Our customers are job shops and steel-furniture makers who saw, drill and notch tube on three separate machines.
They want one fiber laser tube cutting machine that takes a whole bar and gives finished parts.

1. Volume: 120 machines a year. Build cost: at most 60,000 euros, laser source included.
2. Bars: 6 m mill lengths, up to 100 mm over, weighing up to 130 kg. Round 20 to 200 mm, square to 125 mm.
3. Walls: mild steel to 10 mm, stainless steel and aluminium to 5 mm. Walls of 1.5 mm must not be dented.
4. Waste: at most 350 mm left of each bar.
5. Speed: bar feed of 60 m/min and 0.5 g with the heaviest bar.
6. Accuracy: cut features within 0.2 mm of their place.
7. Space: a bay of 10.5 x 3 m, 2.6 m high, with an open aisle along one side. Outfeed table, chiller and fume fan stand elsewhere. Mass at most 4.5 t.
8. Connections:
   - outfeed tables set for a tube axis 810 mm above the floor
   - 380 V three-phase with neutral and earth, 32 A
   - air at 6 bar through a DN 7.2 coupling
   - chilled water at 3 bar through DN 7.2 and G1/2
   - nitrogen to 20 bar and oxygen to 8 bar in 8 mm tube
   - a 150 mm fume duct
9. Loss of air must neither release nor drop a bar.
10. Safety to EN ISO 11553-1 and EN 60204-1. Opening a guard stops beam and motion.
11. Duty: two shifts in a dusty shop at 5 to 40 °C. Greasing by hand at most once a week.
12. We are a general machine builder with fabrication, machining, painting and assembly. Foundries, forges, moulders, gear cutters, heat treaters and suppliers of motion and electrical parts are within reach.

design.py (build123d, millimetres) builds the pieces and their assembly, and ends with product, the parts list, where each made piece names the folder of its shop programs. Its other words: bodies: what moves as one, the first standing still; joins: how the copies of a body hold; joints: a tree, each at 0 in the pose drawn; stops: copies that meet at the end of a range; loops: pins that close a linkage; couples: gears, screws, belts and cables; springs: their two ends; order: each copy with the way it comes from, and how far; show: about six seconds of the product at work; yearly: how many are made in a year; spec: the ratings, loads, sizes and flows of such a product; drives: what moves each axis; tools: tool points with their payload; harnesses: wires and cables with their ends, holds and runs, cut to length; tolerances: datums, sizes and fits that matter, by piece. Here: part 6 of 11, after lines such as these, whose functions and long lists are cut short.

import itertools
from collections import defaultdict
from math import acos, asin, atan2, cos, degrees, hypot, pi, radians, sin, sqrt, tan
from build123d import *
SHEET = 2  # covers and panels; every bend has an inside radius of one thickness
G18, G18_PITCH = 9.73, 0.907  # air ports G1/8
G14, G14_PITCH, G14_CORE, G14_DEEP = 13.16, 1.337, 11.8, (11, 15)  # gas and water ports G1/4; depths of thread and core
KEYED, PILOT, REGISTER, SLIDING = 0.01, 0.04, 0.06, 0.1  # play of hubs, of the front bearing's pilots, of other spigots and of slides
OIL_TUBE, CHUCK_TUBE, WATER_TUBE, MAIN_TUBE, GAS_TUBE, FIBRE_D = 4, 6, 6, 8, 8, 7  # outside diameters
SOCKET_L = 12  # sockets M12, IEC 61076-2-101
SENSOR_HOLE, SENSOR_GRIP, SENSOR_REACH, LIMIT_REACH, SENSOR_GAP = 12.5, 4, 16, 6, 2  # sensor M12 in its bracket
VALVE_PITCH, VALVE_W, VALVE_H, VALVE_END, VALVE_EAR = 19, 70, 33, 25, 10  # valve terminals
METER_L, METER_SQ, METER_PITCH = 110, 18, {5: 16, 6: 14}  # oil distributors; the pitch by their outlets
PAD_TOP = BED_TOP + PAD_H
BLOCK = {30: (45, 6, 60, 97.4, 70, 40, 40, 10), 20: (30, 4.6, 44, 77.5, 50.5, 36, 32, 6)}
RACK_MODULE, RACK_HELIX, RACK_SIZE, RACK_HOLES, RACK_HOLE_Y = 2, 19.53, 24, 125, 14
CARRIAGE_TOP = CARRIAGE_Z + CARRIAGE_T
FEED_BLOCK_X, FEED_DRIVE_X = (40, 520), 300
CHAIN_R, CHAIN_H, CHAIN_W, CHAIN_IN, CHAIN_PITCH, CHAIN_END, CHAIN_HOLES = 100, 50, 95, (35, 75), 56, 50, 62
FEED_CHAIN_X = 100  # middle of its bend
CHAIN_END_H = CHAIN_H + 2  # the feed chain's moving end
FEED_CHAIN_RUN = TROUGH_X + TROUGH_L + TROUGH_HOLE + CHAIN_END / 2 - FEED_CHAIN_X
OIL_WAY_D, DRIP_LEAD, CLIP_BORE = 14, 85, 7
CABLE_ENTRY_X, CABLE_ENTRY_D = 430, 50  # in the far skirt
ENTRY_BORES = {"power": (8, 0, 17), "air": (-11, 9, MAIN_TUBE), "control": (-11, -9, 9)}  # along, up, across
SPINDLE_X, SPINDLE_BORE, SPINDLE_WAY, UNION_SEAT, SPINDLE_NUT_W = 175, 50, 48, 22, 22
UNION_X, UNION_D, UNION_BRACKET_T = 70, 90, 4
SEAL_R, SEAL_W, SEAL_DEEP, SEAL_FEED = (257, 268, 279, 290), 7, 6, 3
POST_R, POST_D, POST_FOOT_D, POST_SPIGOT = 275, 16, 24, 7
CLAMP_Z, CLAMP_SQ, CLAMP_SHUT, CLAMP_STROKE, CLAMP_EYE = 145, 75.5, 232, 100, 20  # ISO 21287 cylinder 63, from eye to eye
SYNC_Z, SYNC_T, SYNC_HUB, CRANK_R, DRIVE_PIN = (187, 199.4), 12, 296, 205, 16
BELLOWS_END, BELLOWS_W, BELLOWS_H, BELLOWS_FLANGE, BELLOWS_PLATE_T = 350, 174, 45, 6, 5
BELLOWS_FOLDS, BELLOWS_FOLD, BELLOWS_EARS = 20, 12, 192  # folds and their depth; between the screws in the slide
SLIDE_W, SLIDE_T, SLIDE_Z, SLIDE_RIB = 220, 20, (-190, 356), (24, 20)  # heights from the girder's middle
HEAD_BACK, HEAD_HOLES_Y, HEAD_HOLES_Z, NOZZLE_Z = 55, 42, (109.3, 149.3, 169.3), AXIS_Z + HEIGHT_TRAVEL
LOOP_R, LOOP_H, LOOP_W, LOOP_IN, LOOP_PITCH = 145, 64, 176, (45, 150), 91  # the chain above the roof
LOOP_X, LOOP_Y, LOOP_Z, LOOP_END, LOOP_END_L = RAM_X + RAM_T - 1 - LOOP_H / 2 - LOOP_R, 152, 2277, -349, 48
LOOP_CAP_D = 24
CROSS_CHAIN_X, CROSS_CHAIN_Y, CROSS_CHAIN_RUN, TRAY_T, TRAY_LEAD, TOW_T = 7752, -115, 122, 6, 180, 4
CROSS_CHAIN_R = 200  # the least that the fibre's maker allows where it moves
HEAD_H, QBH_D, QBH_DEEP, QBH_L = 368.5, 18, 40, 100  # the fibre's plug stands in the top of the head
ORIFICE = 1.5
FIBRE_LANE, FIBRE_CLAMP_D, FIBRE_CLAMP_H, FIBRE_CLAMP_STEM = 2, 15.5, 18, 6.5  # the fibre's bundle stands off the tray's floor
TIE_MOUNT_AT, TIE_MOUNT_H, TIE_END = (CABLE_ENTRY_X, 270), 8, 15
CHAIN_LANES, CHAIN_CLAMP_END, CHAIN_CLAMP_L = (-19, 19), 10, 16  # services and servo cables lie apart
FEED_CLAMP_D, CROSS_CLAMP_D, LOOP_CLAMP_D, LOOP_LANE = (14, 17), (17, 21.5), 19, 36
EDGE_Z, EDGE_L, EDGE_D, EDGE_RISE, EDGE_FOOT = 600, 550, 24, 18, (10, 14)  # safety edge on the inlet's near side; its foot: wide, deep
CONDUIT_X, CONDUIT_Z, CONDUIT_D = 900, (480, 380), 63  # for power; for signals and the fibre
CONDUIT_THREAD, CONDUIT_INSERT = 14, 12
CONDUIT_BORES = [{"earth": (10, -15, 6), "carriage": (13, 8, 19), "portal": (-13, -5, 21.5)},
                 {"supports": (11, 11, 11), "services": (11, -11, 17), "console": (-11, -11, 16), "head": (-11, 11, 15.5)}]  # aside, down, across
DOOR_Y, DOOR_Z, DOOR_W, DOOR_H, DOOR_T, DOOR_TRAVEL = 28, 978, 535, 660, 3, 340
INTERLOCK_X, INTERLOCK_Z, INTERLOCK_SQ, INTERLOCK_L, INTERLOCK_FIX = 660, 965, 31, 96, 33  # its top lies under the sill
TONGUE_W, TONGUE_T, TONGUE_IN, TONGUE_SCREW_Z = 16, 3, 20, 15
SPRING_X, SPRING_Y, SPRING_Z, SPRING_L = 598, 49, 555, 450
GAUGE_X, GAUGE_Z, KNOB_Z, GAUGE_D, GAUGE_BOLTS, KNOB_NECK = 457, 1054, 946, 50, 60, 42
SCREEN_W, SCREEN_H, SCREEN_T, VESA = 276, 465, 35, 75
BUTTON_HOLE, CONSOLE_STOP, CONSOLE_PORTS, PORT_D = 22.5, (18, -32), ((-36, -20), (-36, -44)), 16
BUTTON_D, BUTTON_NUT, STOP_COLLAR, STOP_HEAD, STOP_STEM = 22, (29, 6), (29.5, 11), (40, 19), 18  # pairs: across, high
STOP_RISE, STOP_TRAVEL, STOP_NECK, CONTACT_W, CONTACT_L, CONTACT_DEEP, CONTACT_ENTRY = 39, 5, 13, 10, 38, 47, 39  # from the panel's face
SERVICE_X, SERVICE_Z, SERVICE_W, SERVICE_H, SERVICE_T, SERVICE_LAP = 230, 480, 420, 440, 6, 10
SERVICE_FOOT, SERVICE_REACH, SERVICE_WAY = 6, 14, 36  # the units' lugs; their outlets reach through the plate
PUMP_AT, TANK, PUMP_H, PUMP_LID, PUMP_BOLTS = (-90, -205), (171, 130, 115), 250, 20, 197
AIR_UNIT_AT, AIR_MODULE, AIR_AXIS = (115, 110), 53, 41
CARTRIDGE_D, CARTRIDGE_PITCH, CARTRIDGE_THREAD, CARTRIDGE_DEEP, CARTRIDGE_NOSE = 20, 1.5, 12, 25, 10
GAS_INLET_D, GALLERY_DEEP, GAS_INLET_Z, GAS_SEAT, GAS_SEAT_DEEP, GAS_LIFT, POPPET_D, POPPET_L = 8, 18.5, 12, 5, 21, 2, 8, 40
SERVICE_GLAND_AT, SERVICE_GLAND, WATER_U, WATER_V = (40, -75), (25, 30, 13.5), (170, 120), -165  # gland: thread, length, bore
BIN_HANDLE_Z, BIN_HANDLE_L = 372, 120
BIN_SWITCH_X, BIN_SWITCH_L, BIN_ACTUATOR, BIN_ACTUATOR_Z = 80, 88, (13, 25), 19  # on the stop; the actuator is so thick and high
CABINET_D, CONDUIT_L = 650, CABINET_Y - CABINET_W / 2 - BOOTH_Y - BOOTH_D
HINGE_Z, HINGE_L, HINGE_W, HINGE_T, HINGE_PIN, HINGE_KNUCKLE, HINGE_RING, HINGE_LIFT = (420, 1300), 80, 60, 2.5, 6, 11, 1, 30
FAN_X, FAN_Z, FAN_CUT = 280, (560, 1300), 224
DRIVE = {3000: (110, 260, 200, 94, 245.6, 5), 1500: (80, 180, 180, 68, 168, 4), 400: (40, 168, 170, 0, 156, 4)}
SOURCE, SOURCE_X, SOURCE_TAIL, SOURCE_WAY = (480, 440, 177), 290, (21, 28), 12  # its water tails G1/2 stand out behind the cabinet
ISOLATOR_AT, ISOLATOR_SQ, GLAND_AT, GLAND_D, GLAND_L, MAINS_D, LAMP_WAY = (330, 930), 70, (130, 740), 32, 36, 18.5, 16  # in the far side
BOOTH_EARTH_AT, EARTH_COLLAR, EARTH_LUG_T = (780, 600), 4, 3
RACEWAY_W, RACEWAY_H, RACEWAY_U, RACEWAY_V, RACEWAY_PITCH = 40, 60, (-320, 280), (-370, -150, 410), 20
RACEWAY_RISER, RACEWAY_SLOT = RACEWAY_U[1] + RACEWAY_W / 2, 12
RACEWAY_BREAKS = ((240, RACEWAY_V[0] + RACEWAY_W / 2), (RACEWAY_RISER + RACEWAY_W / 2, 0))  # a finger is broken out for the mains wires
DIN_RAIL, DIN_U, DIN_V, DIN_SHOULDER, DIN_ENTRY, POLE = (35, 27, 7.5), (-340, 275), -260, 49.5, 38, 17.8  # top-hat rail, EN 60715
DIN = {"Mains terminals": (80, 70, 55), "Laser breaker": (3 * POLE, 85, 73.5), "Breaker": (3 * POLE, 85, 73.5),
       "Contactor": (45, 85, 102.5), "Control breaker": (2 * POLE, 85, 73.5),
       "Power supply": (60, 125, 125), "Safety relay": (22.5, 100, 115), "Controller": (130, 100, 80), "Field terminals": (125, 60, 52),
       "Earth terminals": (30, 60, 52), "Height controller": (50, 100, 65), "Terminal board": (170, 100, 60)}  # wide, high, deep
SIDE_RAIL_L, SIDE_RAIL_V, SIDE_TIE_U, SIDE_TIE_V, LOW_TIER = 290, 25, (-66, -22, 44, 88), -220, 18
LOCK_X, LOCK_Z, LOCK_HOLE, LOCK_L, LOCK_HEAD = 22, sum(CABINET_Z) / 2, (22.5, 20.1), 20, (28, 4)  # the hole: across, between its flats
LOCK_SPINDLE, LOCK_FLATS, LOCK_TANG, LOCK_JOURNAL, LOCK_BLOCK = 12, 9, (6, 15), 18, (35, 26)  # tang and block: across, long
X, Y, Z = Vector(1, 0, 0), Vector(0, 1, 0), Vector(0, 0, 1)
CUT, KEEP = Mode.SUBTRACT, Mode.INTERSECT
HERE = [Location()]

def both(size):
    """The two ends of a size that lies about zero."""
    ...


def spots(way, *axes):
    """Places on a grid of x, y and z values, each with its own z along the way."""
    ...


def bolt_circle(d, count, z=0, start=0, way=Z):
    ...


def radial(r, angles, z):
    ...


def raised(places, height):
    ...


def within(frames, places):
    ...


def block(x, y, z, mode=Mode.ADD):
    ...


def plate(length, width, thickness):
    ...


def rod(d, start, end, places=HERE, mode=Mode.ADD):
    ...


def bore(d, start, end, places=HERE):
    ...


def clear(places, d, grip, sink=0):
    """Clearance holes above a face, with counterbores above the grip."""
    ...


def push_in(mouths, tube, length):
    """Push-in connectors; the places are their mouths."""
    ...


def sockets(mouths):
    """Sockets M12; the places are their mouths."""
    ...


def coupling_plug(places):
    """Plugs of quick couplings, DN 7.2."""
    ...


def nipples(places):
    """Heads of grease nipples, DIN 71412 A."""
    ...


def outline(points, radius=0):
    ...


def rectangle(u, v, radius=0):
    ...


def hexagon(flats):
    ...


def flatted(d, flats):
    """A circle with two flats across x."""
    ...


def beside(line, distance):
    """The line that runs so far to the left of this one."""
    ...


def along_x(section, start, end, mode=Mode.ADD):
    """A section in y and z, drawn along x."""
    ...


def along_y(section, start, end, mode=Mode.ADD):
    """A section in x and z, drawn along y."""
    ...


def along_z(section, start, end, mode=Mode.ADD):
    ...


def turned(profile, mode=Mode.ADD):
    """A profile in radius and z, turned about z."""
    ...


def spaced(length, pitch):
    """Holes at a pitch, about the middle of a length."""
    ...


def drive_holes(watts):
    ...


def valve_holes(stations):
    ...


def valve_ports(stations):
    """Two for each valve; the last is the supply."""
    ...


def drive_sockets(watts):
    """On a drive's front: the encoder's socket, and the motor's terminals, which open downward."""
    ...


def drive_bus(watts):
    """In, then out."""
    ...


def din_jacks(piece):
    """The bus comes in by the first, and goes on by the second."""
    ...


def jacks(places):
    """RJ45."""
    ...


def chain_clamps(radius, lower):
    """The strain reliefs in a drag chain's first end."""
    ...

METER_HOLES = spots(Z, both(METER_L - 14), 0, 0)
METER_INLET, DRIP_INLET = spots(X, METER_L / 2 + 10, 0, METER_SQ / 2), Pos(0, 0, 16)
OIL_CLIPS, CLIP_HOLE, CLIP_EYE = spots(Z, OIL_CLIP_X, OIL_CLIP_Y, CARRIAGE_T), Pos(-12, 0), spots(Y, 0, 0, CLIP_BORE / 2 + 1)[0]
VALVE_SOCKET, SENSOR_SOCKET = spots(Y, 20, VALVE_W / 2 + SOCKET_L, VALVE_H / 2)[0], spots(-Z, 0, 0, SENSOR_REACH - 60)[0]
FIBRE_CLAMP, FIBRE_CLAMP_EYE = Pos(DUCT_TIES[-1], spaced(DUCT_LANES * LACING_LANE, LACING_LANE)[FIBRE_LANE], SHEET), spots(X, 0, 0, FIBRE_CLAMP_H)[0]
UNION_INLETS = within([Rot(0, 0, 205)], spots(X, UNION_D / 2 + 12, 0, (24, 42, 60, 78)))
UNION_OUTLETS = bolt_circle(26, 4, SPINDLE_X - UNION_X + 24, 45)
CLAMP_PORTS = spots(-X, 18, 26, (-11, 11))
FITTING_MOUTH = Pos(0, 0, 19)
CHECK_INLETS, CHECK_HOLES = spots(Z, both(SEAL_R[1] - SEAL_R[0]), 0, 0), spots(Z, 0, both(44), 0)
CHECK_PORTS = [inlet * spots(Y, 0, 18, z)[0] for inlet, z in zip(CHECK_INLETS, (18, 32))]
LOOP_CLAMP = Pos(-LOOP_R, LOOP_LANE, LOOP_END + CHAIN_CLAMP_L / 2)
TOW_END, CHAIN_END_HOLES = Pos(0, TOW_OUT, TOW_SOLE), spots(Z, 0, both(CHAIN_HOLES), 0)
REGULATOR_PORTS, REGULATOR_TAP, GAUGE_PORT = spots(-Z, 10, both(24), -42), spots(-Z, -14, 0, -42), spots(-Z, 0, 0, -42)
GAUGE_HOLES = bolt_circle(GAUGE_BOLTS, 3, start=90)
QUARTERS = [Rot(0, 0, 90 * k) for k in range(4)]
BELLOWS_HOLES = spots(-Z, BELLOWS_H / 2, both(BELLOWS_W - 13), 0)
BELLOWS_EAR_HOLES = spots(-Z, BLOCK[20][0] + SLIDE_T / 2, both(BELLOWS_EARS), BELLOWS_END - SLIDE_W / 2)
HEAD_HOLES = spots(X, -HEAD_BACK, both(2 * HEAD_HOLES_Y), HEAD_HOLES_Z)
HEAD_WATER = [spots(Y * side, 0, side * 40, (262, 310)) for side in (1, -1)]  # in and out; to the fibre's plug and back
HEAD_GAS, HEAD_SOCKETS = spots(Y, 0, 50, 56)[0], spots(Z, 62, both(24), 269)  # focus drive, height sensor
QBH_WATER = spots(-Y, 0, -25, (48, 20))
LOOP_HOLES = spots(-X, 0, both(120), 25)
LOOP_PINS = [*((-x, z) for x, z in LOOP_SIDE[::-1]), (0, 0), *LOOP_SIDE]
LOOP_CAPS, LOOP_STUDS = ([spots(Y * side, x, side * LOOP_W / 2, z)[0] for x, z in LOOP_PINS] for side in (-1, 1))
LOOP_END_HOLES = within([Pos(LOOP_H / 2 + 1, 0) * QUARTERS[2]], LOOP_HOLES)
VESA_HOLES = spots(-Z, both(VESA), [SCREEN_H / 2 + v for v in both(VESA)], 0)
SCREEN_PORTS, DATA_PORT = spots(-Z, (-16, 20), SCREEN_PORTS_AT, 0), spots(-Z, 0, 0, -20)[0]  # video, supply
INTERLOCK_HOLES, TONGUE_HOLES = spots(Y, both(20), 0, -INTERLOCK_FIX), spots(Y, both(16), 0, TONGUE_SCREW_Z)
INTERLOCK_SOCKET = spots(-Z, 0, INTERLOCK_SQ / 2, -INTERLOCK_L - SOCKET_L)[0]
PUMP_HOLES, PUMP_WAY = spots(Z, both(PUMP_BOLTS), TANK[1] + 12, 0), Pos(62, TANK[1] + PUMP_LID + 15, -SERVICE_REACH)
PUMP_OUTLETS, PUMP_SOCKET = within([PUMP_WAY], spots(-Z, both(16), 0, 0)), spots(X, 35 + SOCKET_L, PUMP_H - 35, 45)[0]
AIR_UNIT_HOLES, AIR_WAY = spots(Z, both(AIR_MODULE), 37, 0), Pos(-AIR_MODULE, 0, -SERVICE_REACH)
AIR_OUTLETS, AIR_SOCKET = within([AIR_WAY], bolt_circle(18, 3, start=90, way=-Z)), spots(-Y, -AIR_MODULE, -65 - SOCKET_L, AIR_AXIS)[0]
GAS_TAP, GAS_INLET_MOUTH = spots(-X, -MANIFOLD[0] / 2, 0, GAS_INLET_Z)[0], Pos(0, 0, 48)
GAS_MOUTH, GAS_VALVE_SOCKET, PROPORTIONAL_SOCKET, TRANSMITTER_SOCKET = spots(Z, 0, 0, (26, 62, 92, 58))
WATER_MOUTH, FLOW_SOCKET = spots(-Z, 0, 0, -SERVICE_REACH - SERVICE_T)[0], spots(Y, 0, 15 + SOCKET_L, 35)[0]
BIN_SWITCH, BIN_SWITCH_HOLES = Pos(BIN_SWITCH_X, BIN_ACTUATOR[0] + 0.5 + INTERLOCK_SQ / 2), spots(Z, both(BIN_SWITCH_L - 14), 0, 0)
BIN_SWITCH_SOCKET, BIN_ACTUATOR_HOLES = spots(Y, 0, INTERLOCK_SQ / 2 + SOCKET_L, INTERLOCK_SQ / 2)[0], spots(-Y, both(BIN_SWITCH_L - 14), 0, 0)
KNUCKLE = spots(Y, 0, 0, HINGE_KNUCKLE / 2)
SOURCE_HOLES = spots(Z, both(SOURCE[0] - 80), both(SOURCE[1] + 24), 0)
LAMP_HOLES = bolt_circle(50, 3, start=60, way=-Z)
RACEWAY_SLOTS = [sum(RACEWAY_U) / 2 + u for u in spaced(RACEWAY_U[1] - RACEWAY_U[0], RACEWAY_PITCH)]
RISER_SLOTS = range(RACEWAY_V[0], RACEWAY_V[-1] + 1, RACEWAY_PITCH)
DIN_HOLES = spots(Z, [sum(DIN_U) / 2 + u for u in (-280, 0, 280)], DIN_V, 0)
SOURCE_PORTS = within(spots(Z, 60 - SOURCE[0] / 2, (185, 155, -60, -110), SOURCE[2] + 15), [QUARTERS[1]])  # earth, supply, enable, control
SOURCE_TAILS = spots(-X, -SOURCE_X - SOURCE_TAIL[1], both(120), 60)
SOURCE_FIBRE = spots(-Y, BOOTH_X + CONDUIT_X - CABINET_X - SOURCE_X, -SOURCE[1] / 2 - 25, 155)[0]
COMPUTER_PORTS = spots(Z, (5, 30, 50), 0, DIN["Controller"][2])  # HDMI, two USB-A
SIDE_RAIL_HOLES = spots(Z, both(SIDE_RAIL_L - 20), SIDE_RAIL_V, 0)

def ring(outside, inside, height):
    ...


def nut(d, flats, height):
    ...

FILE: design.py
def make_clamp_cylinder():
    """Along x from its rear eye."""
    with BuildPart() as body:
        along_x(rectangle(both(CLAMP_SQ), both(CLAMP_SQ), 8), 32, 181)
        block((0, 32), both(30), both(CLAMP_EYE))
        rod(30, *both(CLAMP_EYE))
        bore(POST_D, *both(CLAMP_EYE))
        bore(63, 50, 63 + CLAMP_STROKE, spots(X, 0, 0, 0))
        bore(16.2, 63, 181, spots(X, 0, 0, 0))
        push_in(CLAMP_PORTS, CHUCK_TUBE, 14)
    return body.part

def make_clamp_rod():
    with BuildPart() as piston:
        rod(62.8, 50, 63, spots(X, 0, 0, 0))
        rod(16, 63, CLAMP_SHUT - 10, spots(X, 0, 0, 0))
        rod(28, *both(CLAMP_EYE), [Pos(CLAMP_SHUT, 0)])
        bore(DRIVE_PIN + 0.06, *both(CLAMP_EYE), [Pos(CLAMP_SHUT, 0)])
    return piston.part


def make_rotary_union():
    with BuildPart() as stator:
        rod(UNION_D, 0, 92)
        bore(50.2, 14, 92)
        bore(6, 0, 10, spots(Z, both(50), 0, 0))
        push_in(UNION_INLETS, CHUCK_TUBE, 14)
    return stator.part


def make_rotary_union_rotor():
    face = SPINDLE_X - UNION_X
    with BuildPart() as rotor:
        rod(SPINDLE_BORE - REGISTER, 14.2, face + 20)
        rod(SPINDLE_BORE + 12, face - 8, face)
        push_in(UNION_OUTLETS, CHUCK_TUBE, 4)
    return rotor.part


def make_valve_terminal(stations, tube):
    """Solenoid valves on a base, with a silencer and an M12 socket for all coils."""
    length = stations * VALVE_PITCH + 2 * VALVE_END
    with BuildPart() as terminal:
        plate(length, VALVE_W, VALVE_EAR)
        plate(length - 28, VALVE_W, VALVE_H)
        with Locations(*spots(Z, spaced(stations * VALVE_PITCH, VALVE_PITCH), 0, VALVE_H)):
            plate(VALVE_PITCH - 1, VALVE_W, 26)
            block(both(VALVE_PITCH - 4), both(VALVE_W + 40), (4, 26))  # coils
        push_in(valve_ports(stations)[:-1], tube, 5)
        push_in(valve_ports(stations)[-1:], MAIN_TUBE, 5)
        rod(12, 0, 22, spots(Y, -20, VALVE_W / 2, VALVE_H / 2))
        sockets([VALVE_SOCKET])
        clear(valve_holes(stations), 5, VALVE_EAR)
    return terminal.part


def make_twin_check_valve():
    """Shuts both sides of a clamp cylinder in while the seals are vented; air on one side opens the other."""
    with BuildPart() as valve:
        along_z(rectangle(both(26), both(54), 4), 0, 8)
        plate(26, 28, 40)
        push_in(CHECK_PORTS, CHUCK_TUBE, 4)
        bore(SEAL_FEED, -18, 0, CHECK_PORTS)
        for inlet, port in zip(CHECK_INLETS, CHECK_PORTS):
            bore(SEAL_FEED + 1, 0, port.position.Z + 2, [inlet])
        clear(CHECK_HOLES, 4, 8)
    return valve.part


def make_air_fitting():
    with BuildPart() as fitting:
        rod(G18, -6, 0)
        along_z(hexagon(13), 0, 5)
        push_in([FITTING_MOUTH], CHUCK_TUBE, 14)
        bore(4, -6, 10)
    return fitting.part


def make_oil_distributor(ports):
    with BuildPart() as distributor:
        plate(METER_L, METER_SQ, METER_SQ)
        rod(12, -20, -10, ports)  # metering pistons
        push_in(ports + METER_INLET, OIL_TUBE, 10)
        clear(METER_HOLES, 5, METER_SQ)
    return distributor.part


def make_drip_nozzle():
    """Its spout ends just over the teeth of a rack or a gear."""
    tip = PAD_TOP + RACK_SIZE + 2 - CARRIAGE_TOP
    with BuildPart() as nozzle:
        rod(4, tip, 0)
        rod(8, -10, 0)
        along_z(hexagon(11), 0, 6)
        push_in([DRIP_INLET], OIL_TUBE, 10)
        bore(2, tip, 10)
    return nozzle.part


def make_grease_nipple():
    with BuildPart() as nipple:
        rod(6, -5.5, 0)
        nipples(HERE)
        bore(2.5, -5.5, 6)
    return nipple.part


def make_flush_grease_nipple():
    with BuildPart() as nipple:
        rod(6, -5.5, 0)
        along_z(hexagon(7), 0, 3)
        turned([(0, -5.5), (1, -5.5), (1, 1.5), (2.8, 3), (0, 3)], CUT)
    return nipple.part


def make_tube_clip():
    """P-clip; two oil lines run through it along y."""
    with BuildPart() as clip:
        block((-19, 0), both(12), (0, 1.6))
        rod(CLIP_BORE + 1.6, *both(12), [CLIP_EYE])
        bore(CLIP_BORE, *both(12), [CLIP_EYE])
        clear([CLIP_HOLE], 5, 1.6)
    return clip.part


def make_fibre_clamp():
    """Locks round a bundle that runs along x; its slit, barbed foot snaps into sheet."""
    r, tip = FIBRE_CLAMP_STEM / 2, -SHEET - 4
    with BuildPart() as clamp:
        turned([(0, tip), (r - 1, tip), (r + 0.6, -SHEET), (r, -SHEET), (r, 0), (r + 2.5, 0), (r + 2.5, 1.5), (r, 1.5), (r, FIBRE_CLAMP_H), (0, FIBRE_CLAMP_H)])
        block(both(4 * r), both(3), (tip, 6), CUT)
        rod(FIBRE_CLAMP_D + 4, *both(12), [FIBRE_CLAMP_EYE])
        bore(FIBRE_CLAMP_D, *both(12), [FIBRE_CLAMP_EYE])
    return clamp.part


def tie_mount(lanes):
    with BuildPart() as mount:
        along_z(rectangle((lanes[0] - 11, lanes[-1] + 11), both(16), 3), 0, TIE_MOUNT_H)
        block((lanes[0] - 11, lanes[-1] + 11), both(9), (3, 5.5), CUT)
        for left, right in zip(lanes, lanes[1:]):
            block((left + 11, right - 11), both(16), (3, TIE_MOUNT_H), CUT)
        rod(6, -9, 0)
    return mount.part


def make_tie_mount():
    return tie_mount([0])


def make_twin_tie_mount():
    return tie_mount(CHAIN_LANES)


def make_grommet():
    """Its split insert closes round three bundles."""
    r = CABLE_ENTRY_D / 2
    with BuildPart() as grommet:
        turned([(0, -3), (r + 3, -3), (r + 3, 0), (r, 0), (r, SHEET), (r + 0.8, SHEET), (r - 1, SHEET + 3), (r - 2, SHEET + 3), (r - 2, -1), (r - 4, -1), (r - 4, 5), (0, 5)])
        for x, y, d in ENTRY_BORES.values():
            bore(d, -3, 5, [Pos(x, y)])
    return grommet.part


def make_pressure_gauge():
    with BuildPart() as gauge:
        turned([(0, -28), (GAUGE_D / 2, -28), (GAUGE_D / 2, 0), (35, 0), (35, 2), (26, 2), (26, 7), (23, 7), (23, 5), (0, 5)])
        push_in(GAUGE_PORT, OIL_TUBE, 14)
        clear(GAUGE_HOLES, 3, 2)
    return gauge.part


def make_regulator():
    with BuildPart() as regulator:
        block(both(50), both(50), (-34, -SHEET))
        rod(KNOB_NECK, -SHEET, 10)
        turned([(0, 10), (19, 10), (18, 42), (15, 45), (0, 45)])
        bore(4, 16, 45, bolt_circle(39, 10))
        push_in(REGULATOR_PORTS, MAIN_TUBE, 8)
        push_in(REGULATOR_TAP, OIL_TUBE, 8)
    return regulator.part


def make_regulator_nut():
    return ring(50, KNOB_NECK, 7)


def make_air_unit():
    """From +x: coupling plug, lockable dump valve, filter regulator with gauge, branch with pressure switch."""
    half, (branch, middle, valve) = AIR_MODULE / 2, spots(Y, (-AIR_MODULE, 0, AIR_MODULE), 0, AIR_AXIS)
    inlet = spots(X, 3 * half, 0, AIR_AXIS)
    with BuildPart() as unit:
        for module in (branch, middle, valve):
            extrude(module * rectangle(both(AIR_MODULE - 3), both(AIR_MODULE), 5), half, both=True)
        with Locations(*spots(Z, both(AIR_MODULE), 0, 0)):  # wall brackets
            block(both(14), (-20, 45), (0, SERVICE_FOOT))
            block(both(14), both(40), (0, AIR_AXIS + 20))
        clear(AIR_UNIT_HOLES, 6, SERVICE_FOOT)
        rod(34, half, 60, [valve])
        bore(8, *both(34), [valve * spots(X, 0, 0, 50)[0]])  # for a padlock
        rod(18, -65, -half, [valve])  # silencer
        rod(38, half, 84, [middle])
        rod(44, -105, -half, [middle])  # bowl
        rod(12, -115, -105, [middle])
        rod(42, AIR_AXIS, 90)  # gauge
        bore(38, 88, 90)
        rod(24, -65, -half, [branch])
        sockets([AIR_SOCKET])
        push_in(AIR_OUTLETS, MAIN_TUBE, SERVICE_REACH + AIR_AXIS - half)
        extrude(inlet[0] * Pos(0, 0, -2) * hexagon(19), 10)
        coupling_plug(raised(inlet, 8))
    return unit.part


def make_oil_pump():
    """Its origin lies on the wall, under the middle of its tank."""
    width, high, deep = TANK
    lid = high + PUMP_LID
    with BuildPart() as pump:
        along_y(rectangle(both(width), (5, 5 + deep), 12), 0, high)
        along_y(rectangle(both(width + 5), (0, deep + 10), 4), high, lid)
        block(both(PUMP_BOLTS + 18), (high, high + 24), (0, SERVICE_FOOT))
        clear(PUMP_HOLES, 6, SERVICE_FOOT)
        along_y(rectangle((-width / 2, 35), (8, deep + 3), 10), lid, PUMP_H)  # motor and timer
        rod(40, 0, 22, spots(Y, 62, lid, 95))  # filler cap
        rod(40, 0, 7, spots(Z, -25, lid + 50, deep + 3))  # gauge
        with Locations(PUMP_WAY):
            block(both(34), both(30), (SERVICE_REACH, SERVICE_REACH + 30))
        push_in(PUMP_OUTLETS, OIL_TUBE, SERVICE_REACH)
        sockets([PUMP_SOCKET])
    return pump.part


def cartridge(coil, socket):
    """Screw-in valve M20 x 1.5: gas passes between its nose and the holes in its cage. The nose's O-ring is."""
    nose, top = CARTRIDGE_DEEP + 7, socket.position.Z - SOCKET_L
    with BuildPart() as valve:
        rod(CARTRIDGE_NOSE, -nose, 0)
        rod(14, 2 - CARTRIDGE_DEEP, 0)
        rod(CARTRIDGE_D, 2 - CARTRIDGE_THREAD, 0)
        along_z(hexagon(24), 0, 8)
        rod(coil, 8, top)
        sockets([socket])
        bore(GAS_SEAT, -nose, -GAS_SEAT_DEEP)
        bore(POPPET_D + 3, -GAS_SEAT_DEEP, 7 - GAS_SEAT_DEEP)
        bore(GAS_SEAT, 0, 7, radial(0, range(0, 360, 90), 3 - GAS_SEAT_DEEP))
    return valve.part


def make_gas_valve():
    with BuildPart() as valve:
        add(cartridge(32, GAS_VALVE_SOCKET))
        bore(POPPET_D + 0.1, -GAS_SEAT_DEEP, POPPET_L + GAS_LIFT - GAS_SEAT_DEEP)
    return valve.part


def make_gas_valve_poppet():
    """Its spring holds it on the seat; the coil lifts it."""
    with BuildPart() as poppet:
        rod(POPPET_D, -GAS_SEAT_DEEP, POPPET_L - GAS_SEAT_DEEP)
    return poppet.part


def make_proportional_valve():
    return cartridge(38, PROPORTIONAL_SOCKET)


def make_pressure_transmitter():
    with BuildPart() as transmitter:
        rod(G14, -9, 0)
        along_z(hexagon(22), 0, 9)
        rod(21, 9, TRANSMITTER_SOCKET.position.Z - SOCKET_L)
        sockets([TRANSMITTER_SOCKET])
        bore(3, -9, 0)
    return transmitter.part


def compression_fitting(mouth):
    """Its nut draws an olive onto the tube."""
    top = mouth.position.Z
    with BuildPart() as fitting:
        rod(G14, -9, 0)
        along_z(hexagon(17), 0, top - 19)
        push_in([mouth], GAS_TUBE, 19)
        along_z(hexagon(14), top - 12, top - 1)
        bore(GAS_TUBE, -2 * GAS_TUBE, 0, [mouth])
        bore(6, -9, top)
    return fitting.part


def make_gas_fitting():
    return compression_fitting(GAS_MOUTH)


def make_gas_check_valve():
    """Keeps one gas out of the other's supply."""
    # Its poppet and spring are left out
    return compression_fitting(GAS_INLET_MOUTH)


def make_gallery_plug():
    with BuildPart() as plug:
        rod(G14, -9, 0)
        rod(18, 0, 4)
        along_z(hexagon(6), -2, 4, CUT)
    return plug.part


def water_bulkhead(body, length):
    """G1/4 through the plate: push-in inside, a coupling plug for the chiller's hose outside."""
    with BuildPart() as bulkhead:
        rod(G14, -SERVICE_T, 0)
        push_in([WATER_MOUTH], WATER_TUBE, SERVICE_REACH)
        along_z(hexagon(body), 0, length)
        coupling_plug(raised(HERE, length))
        bore(4, WATER_MOUTH.position.Z, length)
    return bulkhead.part


def make_water_coupling():
    return water_bulkhead(19, 8)


def make_flow_switch():
    with BuildPart() as switch:
        add(water_bulkhead(30, 60))
        sockets([FLOW_SOCKET])
    return switch.part


def make_gas_spring():
    """Along z from its lower eye."""
    with BuildPart() as tube:
        rod(18, 14, SPRING_L - 50)
        block(both(16), both(10), (-9, 14))
        bore(8.1, -5, 5, spots(Y, 0, 0, 0))
        bore(8.2, 20, SPRING_L - 50)
    return tube.part


def make_gas_spring_rod():
    with BuildPart() as piston:
        rod(8, 30, SPRING_L - 14)
        block(both(16), both(10), (SPRING_L - 14, SPRING_L + 9))
        bore(8.1, -5, 5, spots(Y, 0, 0, SPRING_L))
    return piston.part


# ---------------------------------------------------------------- Bought: chains, bellows, head
def chain_band(high, radius, lower, upper):
    """Side view of a chain whose bend lies about the origin and whose runs go to +x."""
    with BuildSketch() as band:
        Circle(radius + high / 2)
        Circle(radius - high / 2, mode=CUT)
        Rectangle(2 * radius, 4 * radius, align=(Align.MIN, Align.CENTER), mode=CUT)
        for run, z in ((lower, -radius), (upper, radius)):
            with Locations((run / 2, z)):
                Rectangle(run, high)
    return band.sketch


def strain_relief(place, d, width):
    with Locations(place):
        block(both(width), both(d + 12), both(CHAIN_CLAMP_L))
    bore(d, *both(CHAIN_CLAMP_L), [place])


def drag_chain(radius, lower, upper, bundles, last=CHAIN_END):
    """The end with the strain reliefs is the lower one; last: the length of the other, if it belongs to this piece."""
    # All links as one piece
    high, wide = CHAIN_IN
    with BuildPart() as chain:
        along_y(chain_band(CHAIN_H, radius, lower, upper), *both(CHAIN_W))
        along_y(chain_band(high, radius, lower, upper), *both(wide), CUT)
        links = [Pos((k + 0.5) * CHAIN_PITCH, 0, z) for run, z in ((lower - CHAIN_END, -radius), (upper - last, radius)) for k in range(int(run / CHAIN_PITCH))]
        with Locations(*links, *[Rot(0, 90 + a, 0) * Pos(0, 0, -radius) for a in spaced(180, 180 / int(pi * radius / CHAIN_PITCH))]):
            Box(CHAIN_PITCH / 2, wide, CHAIN_H + 10, mode=CUT)  # between the cross bars
        block((lower - CHAIN_END, lower), both(wide), (-radius, 0), CUT)
        bore(6.5, -CHAIN_H, 0, spots(Z, lower - CHAIN_END / 2, both(CHAIN_HOLES), -radius))
        if last:
            bore(6, 0, CHAIN_H, spots(Z, upper - last / 2, both(CHAIN_HOLES), radius))  # inserts M6; their screws come with the chain
        for place, d in zip(chain_clamps(radius, lower), bundles):
            strain_relief(place, d, 30)
    return chain.part


def make_feed_chain():
    return drag_chain(CHAIN_R, FEED_CHAIN_RUN, FEED_DRIVE_X - CHAIN_END / 2 - SLIDING - FEED_CHAIN_X, FEED_CLAMP_D, 0)


def make_feed_chain_end():
    """Screwed under the tow, which is z = 0."""
    high, wide = CHAIN_IN
    with BuildPart() as end:
        block(both(CHAIN_END), both(CHAIN_W), (-CHAIN_END_H, 0))
        block(both(CHAIN_END), both(wide), [z - CHAIN_END_H / 2 for z in both(high)], CUT)
        bore(6, -CHAIN_END_H / 2, 0, CHAIN_END_HOLES)  # inserts M6
    return end.part


def make_cross_chain():
    return drag_chain(CROSS_CHAIN_R, CROSS_CHAIN_RUN, CROSS_CHAIN_RUN, CROSS_CLAMP_D)


def make_height_chain():
    """Closed links; the origin is the top pin."""
    # All links but the moving end as one piece
    ends = (-LOOP_R, LOOP_END), (LOOP_R, LOOP_END + LOOP_END_L + SLIDING)
    line, joints = ([ends[0], *pins, ends[1]] for pins in (LOOP_PINS[1:-1], LOOP_PINS))
    with BuildPart() as chain:
        for (high, wide), mode in (((LOOP_H, LOOP_W), Mode.ADD), (LOOP_IN, CUT)):
            along_y(outline(beside(line, high / 2) + beside(line, -high / 2)[::-1]), *both(wide), mode)
        strain_relief(LOOP_CLAMP, LOOP_CLAMP_D, LOOP_IN[0])
        seams = [spots(Y, p.X, 0, p.Y)[0] for side in both(LOOP_H) for p in beside(joints, side)[1:-1]]
        bore(8, *both(LOOP_W), seams)
        bore(LOOP_CAP_D, -3, 0, LOOP_CAPS)
        rod(LOOP_CAP_D, 0, 1, LOOP_STUDS)  # the far side's pins
        bore(8, -10, 0, within([Pos(-LOOP_R - LOOP_H / 2, 0, LOOP_END)], LOOP_HOLES))  # inserts M8
    return chain.part


def make_height_chain_end():
    with BuildPart() as end:
        plate(LOOP_H + 2, LOOP_W, LOOP_END_L)
        block(both(LOOP_IN[0]), both(LOOP_IN[1]), (0, LOOP_END_L), CUT)
        bore(8, -11, 0, LOOP_END_HOLES)  # inserts M8
    return end.part


def make_chain_pin():
    with BuildPart() as pin:
        rod(LOOP_CAP_D, -3, 1)
    return pin.part


def make_cross_bellows():
    """Along z; one flange is screwed to the portal's end plate, the other to the cross slide."""
    length, pleats = BELLOWS_END - SLIDE_W / 2, 2 * BELLOWS_FOLDS
    with BuildPart() as bellows:
        for k in range(pleats + 1):
            inset = BELLOWS_FOLD * (k % 2)
            with BuildSketch(Plane.XY.offset(BELLOWS_FLANGE + (length - 2 * BELLOWS_FLANGE) * k / pleats)):
                with Locations((1, 0)):
                    Rectangle(BELLOWS_H - 1 - inset, BELLOWS_W - 2 * inset, align=(Align.MIN, Align.CENTER))
        loft(ruled=True)
        for z in (0, length - BELLOWS_FLANGE):
            block((1, BELLOWS_H), both(BELLOWS_W), (z, z + BELLOWS_FLANGE))
        block((BLOCK[20][0], BLOCK[20][0] + SLIDE_T), both(BELLOWS_EARS + 16), (length - BELLOWS_FLANGE, length))
        block((0, BELLOWS_H - BELLOWS_FOLD - 4), both(BELLOWS_W - 2 * BELLOWS_FOLD - 8), (0, length), CUT)
        bore(5, -BELLOWS_FLANGE, 0, BELLOWS_HOLES)
        clear(BELLOWS_EAR_HOLES, 5, BELLOWS_FLANGE)
    return bellows.part


def make_cutting_head():
    """The nozzle's tip is the origin; a QBH fibre socket on top."""
    with BuildPart() as head:
        turned([(0, 10), (14, 10), (14, 17), (21, 17), (21, 25), (19, 25), (23, 45), (0, 45)])
        along_z(rectangle(both(69), both(69), 5), 45, 215)
        along_z(rectangle(both(56), both(56), 5), 215, 333)
        turned([(0, 333), (26, 333), (26, 356), (17, 360), (15, HEAD_H), (0, HEAD_H)])
        block((-HEAD_BACK, -34), both(99), (97, 181))
        along_y(outline([(27, 100), (70, 100), (93, 135), (93, 255), (27, 255)]), *both(60))  # focus drive
        block((34, 40), both(60), (74, 94))  # drawer of the protective window
        rod(11, 0, 8, spots(X, 40, both(44), 84))
        rod(18, -14, 0, HEAD_SOCKETS)
        rod(10, 0, 12, spots(-Y, 0, -34.5, 56))  # blanking plug
        push_in(sum(HEAD_WATER, []), WATER_TUBE, 12)
        bore(4, -80, 0, HEAD_WATER[0])  # the jackets round the lenses
        push_in([HEAD_GAS], GAS_TUBE, 16)
        bore(5, -50, 0, [HEAD_GAS])
        bore(QBH_D, HEAD_H - QBH_DEEP, HEAD_H)
        clear(HEAD_HOLES, 6, 12, 9)
        bore(14, 10, 17)
        bore(10, 17, 70)
    return head.part


def make_fibre_plug():
    """QBH, cooled by the head's water; the ring of the head's socket locks it."""
    with BuildPart() as connector:
        turned([(0, -QBH_DEEP), (QBH_D / 2, -QBH_DEEP), (QBH_D / 2, 0), (13, 0), (13, 60), (8, 66), (FIBRE_D / 2 + 1, QBH_L), (0, QBH_L)])
        push_in(QBH_WATER, WATER_TUBE, 15)
        bore(4, -18, 0, QBH_WATER)
        bore(5, 16, 52, [Pos(0, -7)])  # its jacket
    return connector.part


def make_nozzle():
    with BuildPart() as nozzle:
        turned([(ORIFICE / 2, 0), (2.5, 0), (14, 7), (14, 10), (7, 10), (7, 15), (4.5, 15), (ORIFICE / 2, 2)])
    return nozzle.part


# ---------------------------------------------------------------- Bought: controls and fittings
def inductive_sensor(reach, nose):
    """With its rear nut; z = 0 on the front of its bracket."""
    with BuildPart() as sensor:
        with Locations((0, 0, reach)):
            rod(10.6, -50, 0)
            rod(12, -42, -nose)
        sockets(raised([SENSOR_SOCKET], SENSOR_REACH - reach))
        along_z(hexagon(17), -SENSOR_GRIP - 4, -SENSOR_GRIP)
    return sensor.part


def make_proximity_sensor():
    return inductive_sensor(SENSOR_REACH, 5)


def make_limit_sensor():
    return inductive_sensor(LIMIT_REACH, 1)


def make_sensor_nut():
    return nut(12, 17, 4)


def make_interlock():
    """The tongue enters its head from above; y = 0 on its pad."""
    with BuildPart() as switch:
        along_z(rectangle(both(INTERLOCK_SQ), (0, INTERLOCK_SQ), 2), -INTERLOCK_L, 0)
        with Locations((0, INTERLOCK_SQ / 2)):
            block(both(TONGUE_W + 3), both(TONGUE_T + 2), (-TONGUE_IN - 3, 0), CUT)
        clear(INTERLOCK_HOLES, 4, INTERLOCK_SQ)
        sockets([INTERLOCK_SOCKET])
    return switch.part


def make_interlock_tongue():
    """z = 0 on the door's lower edge."""
    with BuildPart() as tongue:
        along_y(rectangle(both(28), (TONGUE_SCREW_Z - 8, TONGUE_SCREW_Z + 8), 2), 0, TONGUE_T)
        along_y(rectangle(both(TONGUE_W), (INTERLOCK_Z - TONGUE_IN - DOOR_Z, TONGUE_SCREW_Z), 2), 0, TONGUE_T)
        along_y(Pos(0, INTERLOCK_Z - TONGUE_IN - DOOR_Z) * rectangle(both(8), (4, 12)), 0, TONGUE_T, CUT)  # turns the switch's cam
        clear(TONGUE_HOLES, 4, TONGUE_T)
    return tongue.part


def make_bin_interlock():
    """Its magnet holds the bin against the stop; 12 mm of pull open both channels of the stop circuit."""
    with BuildPart() as switch:
        along_z(rectangle(both(BIN_SWITCH_L), both(INTERLOCK_SQ), 3), 0, INTERLOCK_SQ)
        clear(BIN_SWITCH_HOLES, 4, INTERLOCK_SQ)
        sockets([BIN_SWITCH_SOCKET])
    return switch.part


def make_bin_actuator():
    thickness, height = BIN_ACTUATOR
    with BuildPart() as actuator:
        along_y(rectangle(both(BIN_SWITCH_L), both(height), 3), 0, thickness)
        bore(5, -10, 0, BIN_ACTUATOR_HOLES)
    return actuator.part


def make_safety_edge():
    """Its foot clamps on a sheet's edge, which is y = 0. A hand between it and the hood opens both channels of the stop circuit."""
    (width, deep), bulb = EDGE_FOOT, [Pos(0, EDGE_RISE)]
    with BuildPart() as edge:
        along_z(rectangle(both(width), (-deep, EDGE_RISE), 2), 0, EDGE_L)
        rod(EDGE_D, 0, EDGE_L, bulb)
        bore(EDGE_D - 5, 0, EDGE_L, bulb)
        block(both(SHEET), (-deep, 0), (0, EDGE_L), CUT)
    return edge.part


def make_door_lock():
    """Its two spring clips snap in behind the sheet."""
    (d, flats), (head, high) = LOCK_HOLE, LOCK_HEAD
    with BuildPart() as lock:
        rod(head, 0, high)
        chamfer(lock.edges().sort_by(Axis.Z)[-1], 1.5)
        along_z(flatted(d - 0.3, flats - 0.1), -LOCK_L, 0)
        for side in (-1, 1):
            along_x(outline([(side * y, z) for y, z in ((d / 2 - 1, -SHEET), (d / 2 + 0.5, -SHEET), (d / 2 - 1, -12))]), *both(4))
        bore(14.2, -LOCK_L, high)
        bore(17.2, 0, high)
        revolve(QUARTERS[3] * (Plane.XZ * rectangle((0, 10.2), (0, 2.5))), Axis.Z, 180, mode=CUT)  # a quarter turn for the barrel's lug
    return lock.part


def make_door_lock_barrel():
    flats, long = LOCK_TANG
    with BuildPart() as barrel:
        rod(17, SLIDING, LOCK_HEAD[1])
        rod(14, -LOCK_L - SLIDING, SLIDING)
        rod(18, -LOCK_L - 2 - long, -LOCK_L - SLIDING)
        revolve(Plane.XZ * rectangle((0, 10), (SLIDING, 2.4)), Axis.Z, 90)
        block(both(2), both(9), (-12, LOCK_HEAD[1]), CUT)  # keyway
        along_z(flatted(LOCK_SPINDLE + SLIDING, flats + SLIDING), -LOCK_L - 2 - long, -LOCK_L - 2, CUT)
    return barrel.part


def make_monitor():
    with BuildPart() as monitor:
        along_z(rectangle(both(SCREEN_W), (0, SCREEN_H), 10), 0, SCREEN_T)
        block(both(SCREEN_W - 32), (18, SCREEN_H - 16), (SCREEN_T - 2, SCREEN_T), CUT)
        bore(4, -10, 0, VESA_HOLES)
        with Locations(SCREEN_PORTS[0]):
            block(both(14), both(4.6), (-2, 0), CUT)  # HDMI
        bore(8, -2, 0, SCREEN_PORTS[1:])  # M8
    return monitor.part


def make_monitor_screen():
    with BuildPart() as screen:
        block(both(SCREEN_W - 35), (19.5, SCREEN_H - 17.5), (SCREEN_T - 2, SCREEN_T - 0.5))
    return screen.part


def make_keyboard():
    with BuildPart() as keyboard:
        along_z(rectangle(both(285), both(120), 6), 0, 12)
        with Locations((0, 0, 14)):
            with GridLocations(19, 19, 14, 5):
                Box(16, 16, 4)
    return keyboard.part


def make_mouse():
    with BuildPart() as mouse:
        along_z(rectangle(both(58), both(100), 26), 0, 32)
        fillet(mouse.edges().group_by(Axis.Z)[-1], 20)
    return mouse.part


def make_push_button():
    with BuildPart() as button:
        turned([(0, -35), (11, -35), (11, 0), (13, 0), (13, 2), (9, 2), (9, 3), (0, 3)])
    return button.part


def make_button_nut():
    return ring(BUTTON_NUT[0], BUTTON_D, BUTTON_NUT[1])


def make_stop_button():
    d, height = STOP_COLLAR
    with BuildPart() as button:
        rod(d, 0, height)
        fillet(button.edges().sort_by(Axis.Z)[-1], 1.2)
        rod(BUTTON_D, -STOP_NECK, 0)
        bore(STOP_STEM + 0.3, height - STOP_TRAVEL - 1, height)
    return button.part


def make_stop_button_head():
    d, height = STOP_HEAD
    with BuildPart() as head:
        rod(d, STOP_RISE - height, STOP_RISE)
        fillet(head.edges().sort_by(Axis.Z)[-1], height / 2)
        fillet(head.edges().sort_by(Axis.Z)[0], 1.5)
        rod(STOP_STEM, STOP_COLLAR[1] - 1, STOP_RISE - height)
    return head.part


def make_stop_button_nut():
    d, height = BUTTON_NUT
    with BuildPart() as part:
        add(Pos(0, 0, -SHEET - height) * make_button_nut())
        bore(3, -height, 0, bolt_circle(d, 12, -SHEET))
    return part.part


def make_stop_button_contacts():
    """Two blocks on a coupling; the wires go in at their ends, and the terminal screws are turned from behind."""
    coupling, screws = STOP_NECK + 6, spots(Z, both(CONTACT_W), both(CONTACT_L - 10), -CONTACT_DEEP)
    with BuildPart() as contacts:
        along_z(rectangle(both(STOP_COLLAR[0]), both(STOP_COLLAR[0]), 2), -coupling, -STOP_NECK)
        with Locations(*spots(Z, both(CONTACT_W), 0, 0)):
            block(both(CONTACT_W - 0.3), both(CONTACT_L), (-CONTACT_DEEP, -coupling))
        with Locations(*spots(Z, both(CONTACT_W), both(CONTACT_L), -CONTACT_ENTRY)):
            Box(4.5, 12, 4.5, mode=CUT)
        bore(6.5, 0, 3, screws)
        rod(5.5, 1, 3, screws)
        with Locations(*screws):
            block(both(5.5), both(1), (1, 1.8), CUT)
    return contacts.part


def make_data_socket():
    with BuildPart() as socket:
        rod(PORT_D, -20, 0)
        rod(PORT_D + 3, 0, 2)
        block(both(12.5), both(5), (-8, 2), CUT)  # USB-A
    return socket.part

def make_socket_nut():
    return ring(21, PORT_D, 4)


def make_bin_handle():
    half = BIN_HANDLE_L / 2
    with BuildPart() as handle:
        with BuildLine():
            FilletPolyline((-half, 0), (-half, -38), (half, -38), (half, 0), radius=14)
        with BuildSketch(Plane.XZ):
            with Locations((-half, 0)):
                Circle(6)
        sweep()
        bore(6, -12, 0, spots(Y, (-half, half), 0, 0))
    return handle.part


def hinge_leaf(side):
    """The frame's leaf lies below the joint (-1), the door's above it (1)."""
    span = (side * HINGE_RING / 2, side * HINGE_L / 2)
    with BuildPart() as leaf:
        block((0, -side * HINGE_W / 2), span, (0, HINGE_T))
        fillet(leaf.edges().filter_by(Axis.Z).sort_by(lambda edge: abs(edge.center().X))[-2:], 2 * HINGE_T)
        rod(HINGE_KNUCKLE, *span, KNUCKLE)
    return leaf.part


def make_hinge_frame_leaf():
    """Its pin and thrust ring are fixed in it."""
    with BuildPart() as leaf:
        add(hinge_leaf(-1))
        rod(HINGE_KNUCKLE - 1, *both(HINGE_RING), KNUCKLE)
        rod(HINGE_PIN, 0, HINGE_LIFT, KNUCKLE)
        chamfer(leaf.edges().sort_by(Axis.Y)[-1], 1.2)
    return leaf.part


def make_hinge_door_leaf():
    with BuildPart() as leaf:
        add(hinge_leaf(1))
        bore(HINGE_PIN + SLIDING, 0, HINGE_L / 2, KNUCKLE)
    return leaf.part


def make_signal_lamp():
    with BuildPart() as lamp:
        turned([(0, 0), (35, 0), (35, 26), (11, 30), (11, 96), (24, 98), (27, 148), (0, 148)])
        bore(4, -10, 0, LAMP_HOLES)
    return lamp.part


def make_signal_lamp_lens():
    with BuildPart() as lens:
        turned([(0, 148), (27, 148), (22, 218), (19, 221), (0, 221)])
    return lens.part


def filter_grille():
    """Its skirt snaps behind the cabinet's wall."""
    edge = FAN_CUT / 2
    with BuildPart() as grille:
        along_z(rectangle(both(255), both(255), 8), 0, 25)
        block(both(FAN_CUT - 0.4), both(FAN_CUT - 0.4), (-18, 0))
        for side in (-1, 1):
            along_y(outline([(side * (edge - 1), -SHEET), (side * (edge + 0.6), -SHEET), (side * (edge - 1), -10)]), *both(30))
        block(both(FAN_CUT - 3.4), both(FAN_CUT - 3.4), (-18, 15), CUT)
        with GridLocations(1, 24, 1, 9):
            block(both(215), both(12), (15, 25), CUT)
    return grille.part


def make_filter_fan():
    with BuildPart() as fan:
        add(filter_grille())
        block(both(153), both(153), (-107, 15))
        bore(145, -107, 15)
        rod(58, -107, 15)  # motor and rotor
    return fan.part


def make_outlet_filter():
    return filter_grille()


def servo_drive(watts):
    width, height, depth, _, _, screw = DRIVE[watts]
    with BuildPart() as drive:
        plate(width, height, 4)
        plate(width, height - 30, depth)
        signal, power = drive_sockets(watts)
        with Locations(signal):
            block(both(31), both(13), (-6, 0))
        with Locations(power):
            block(both(36), (-14, 7), (-20, 0))
        jacks(drive_bus(watts))
        bore(screw + 1, 0, 4, drive_holes(watts))
    return drive.part


def make_large_servo_drive():
    return servo_drive(3000)


def make_medium_servo_drive():
    return servo_drive(1500)


def make_small_servo_drive():
    return servo_drive(400)


def make_laser_source():
    with BuildPart() as source:
        plate(*SOURCE)
        plate(SOURCE[0], SOURCE[1] + 42, 3)
        clear(SOURCE_HOLES, 6, 3)
        with Locations(*SOURCE_PORTS):
            block(both(36), both(20), (-15, 0))
        rod(16, -25, 0, [SOURCE_FIBRE])
        rod(SOURCE_TAIL[0], -SOURCE_X, 0, SOURCE_TAILS)
        bore(SOURCE_WAY, -SOURCE[0], 0, SOURCE_TAILS)  # the way through its cold plate
        bore(SOURCE_WAY + 2, *both(140), [SOURCE_TAILS[0] * spots(X, 60, 0, -SOURCE[0])[0]])
    return source.part


def cable_conduit(bores):
    """Leads from the cabinet into the enclosure; its split insert grips each bundle, and keeps the fumes out of the cabinet."""
    with BuildPart() as conduit:
        rod(CONDUIT_D + 14, 0, CONDUIT_L)
        rod(CONDUIT_D, -CONDUIT_THREAD, CONDUIT_L + CONDUIT_THREAD)
        bore(CONDUIT_D - 8, CONDUIT_INSERT - CONDUIT_THREAD, CONDUIT_L + CONDUIT_THREAD)
        for x, y, d in bores.values():
            bore(d, -CONDUIT_THREAD, 0, [Pos(x, y)])
    return conduit.part


def make_cable_conduit():
    return cable_conduit(CONDUIT_BORES[0])


def make_signal_conduit():
    return cable_conduit(CONDUIT_BORES[1])


def make_conduit_nut():
    return nut(CONDUIT_D, 70, 7)


def din_rail(span, v, holes):
    brim, crown, high = DIN_RAIL
    half = [(crown / 2, 0), (crown / 2, high - 1), (brim / 2, high - 1), (brim / 2, high), (crown / 2 - 1, high), (crown / 2 - 1, 1)]
    with BuildPart() as rail:
        along_x(Pos(v, 0) * outline(half + [(-y, w) for y, w in half[::-1]]), *span)
        clear(holes, 5, 1)
    return rail.part


def make_din_rail():
    return din_rail(DIN_U, DIN_V, DIN_HOLES)


def make_side_rail():
    return din_rail(both(SIDE_RAIL_L), SIDE_RAIL_V, SIDE_RAIL_HOLES)


def make_din_device(piece):
    """Its lips take the rail's flanges; z = 0 on the mounting plate."""
    (width, height, depth), (brim, crown, high) = DIN[piece], DIN_RAIL
    breaker = "reaker" in piece
    ways = spaced(width, POLE) if breaker else spaced(width - 5, 10)
    with BuildPart() as device:
        block(both(width), both(height), (2, DIN_SHOULDER))
        block(both(width), both(45 if breaker else height - 30), (DIN_SHOULDER, depth))
        block(both(width), both(crown + 0.4), (0, high), CUT)
        block(both(width), both(brim), (high - 1, high), CUT)
        bore(6, -5, 0, spots(Z, ways, both(height - 14), DIN_SHOULDER))  # over the terminal screws
        if breaker:
            block(both(width - 6), (0, 8), (depth, depth + 10))
        if din_jacks(piece):
            jacks(din_jacks(piece))
        if piece == "Controller":
            with Locations(*COMPUTER_PORTS):
                block(both(14), both(5), (-2, 0), CUT)
    return device.part


def make_wiring_duct():
    """Three rows and a riser, with their covers."""
    ends = (RACEWAY_V[0] - RACEWAY_W / 2, RACEWAY_V[-1] + RACEWAY_W / 2)
    with BuildPart() as duct:
        for wall, mode in ((0, Mode.ADD), (1.5, CUT)):
            inside, deep = both(RACEWAY_W - 2 * wall), (wall, RACEWAY_H - wall)
            block([RACEWAY_RISER + u for u in inside], ends, deep, mode)
            with Locations(*spots(Z, 0, RACEWAY_V, 0)):
                block((RACEWAY_U[0], RACEWAY_RISER), inside, deep, mode)
        riser = spots(Z, RACEWAY_RISER + RACEWAY_W / 2, list(RISER_SLOTS), 0)
        with Locations(*spots(Z, RACEWAY_SLOTS, RACEWAY_V, 0), *within(riser, [QUARTERS[1]])):
            block(both(RACEWAY_SLOT), both(RACEWAY_W), (8, RACEWAY_H - 8), CUT)
        with Locations(*RACEWAY_BREAKS):
            block(both(RACEWAY_PITCH), both(RACEWAY_PITCH), (8, RACEWAY_H - 8), CUT)
    return duct.part


def make_isolator():
    """z = 0 on the outside of its wall."""
    with BuildPart() as switch:
        along_z(rectangle(both(ISOLATOR_SQ), both(ISOLATOR_SQ), 3), -SHEET - ISOLATOR_SQ, -SHEET)
        rod(BUTTON_D, -SHEET, 8)
    return switch.part


def make_isolator_handle():
    with BuildPart() as handle:
        rod(64, 0, 12)
        along_z(rectangle(both(14), both(60), 5), 12, 30)
        bore(8, *both(14), spots(X, 0, both(36), 20))  # for padlocks
        bore(BUTTON_D, 0, 9)
    return handle.part


def gland(thread, length, cable):
    with BuildPart() as body:
        rod(thread, -10, 0)
        along_z(hexagon(thread + 4), 0, length - 8)
        turned([(0, length - 8), (thread / 2 + 1, length - 8), (thread / 2 - 2, length), (0, length)])
        bore(cable, 0, length)
        bore(thread - 5, -10, length - 10)
    return body.part


def make_mains_gland():
    return gland(GLAND_D, GLAND_L, MAINS_D)


def make_service_gland():
    return gland(*SERVICE_GLAND)


def make_mains_gland_nut():
    return nut(GLAND_D, 41, 5)


def make_earth_stud():
    with BuildPart() as stud:
        rod(13, 0, EARTH_COLLAR)
        rod(6, 0, 16)
    return stud.part


def make_earth_nut():
    return nut(6, 10, 5.2)


# ---------------------------------------------------------------- Places, in the order of assembly
PLACES, BODIES, JOINS, FASTENERS = defaultdict(list), defaultdict(list), [], {}
STANDARD = {"Cap": "ISO4762", "Button": "ISO7380", "Countersunk": "ISO10642", "Set": "ISO4026"}
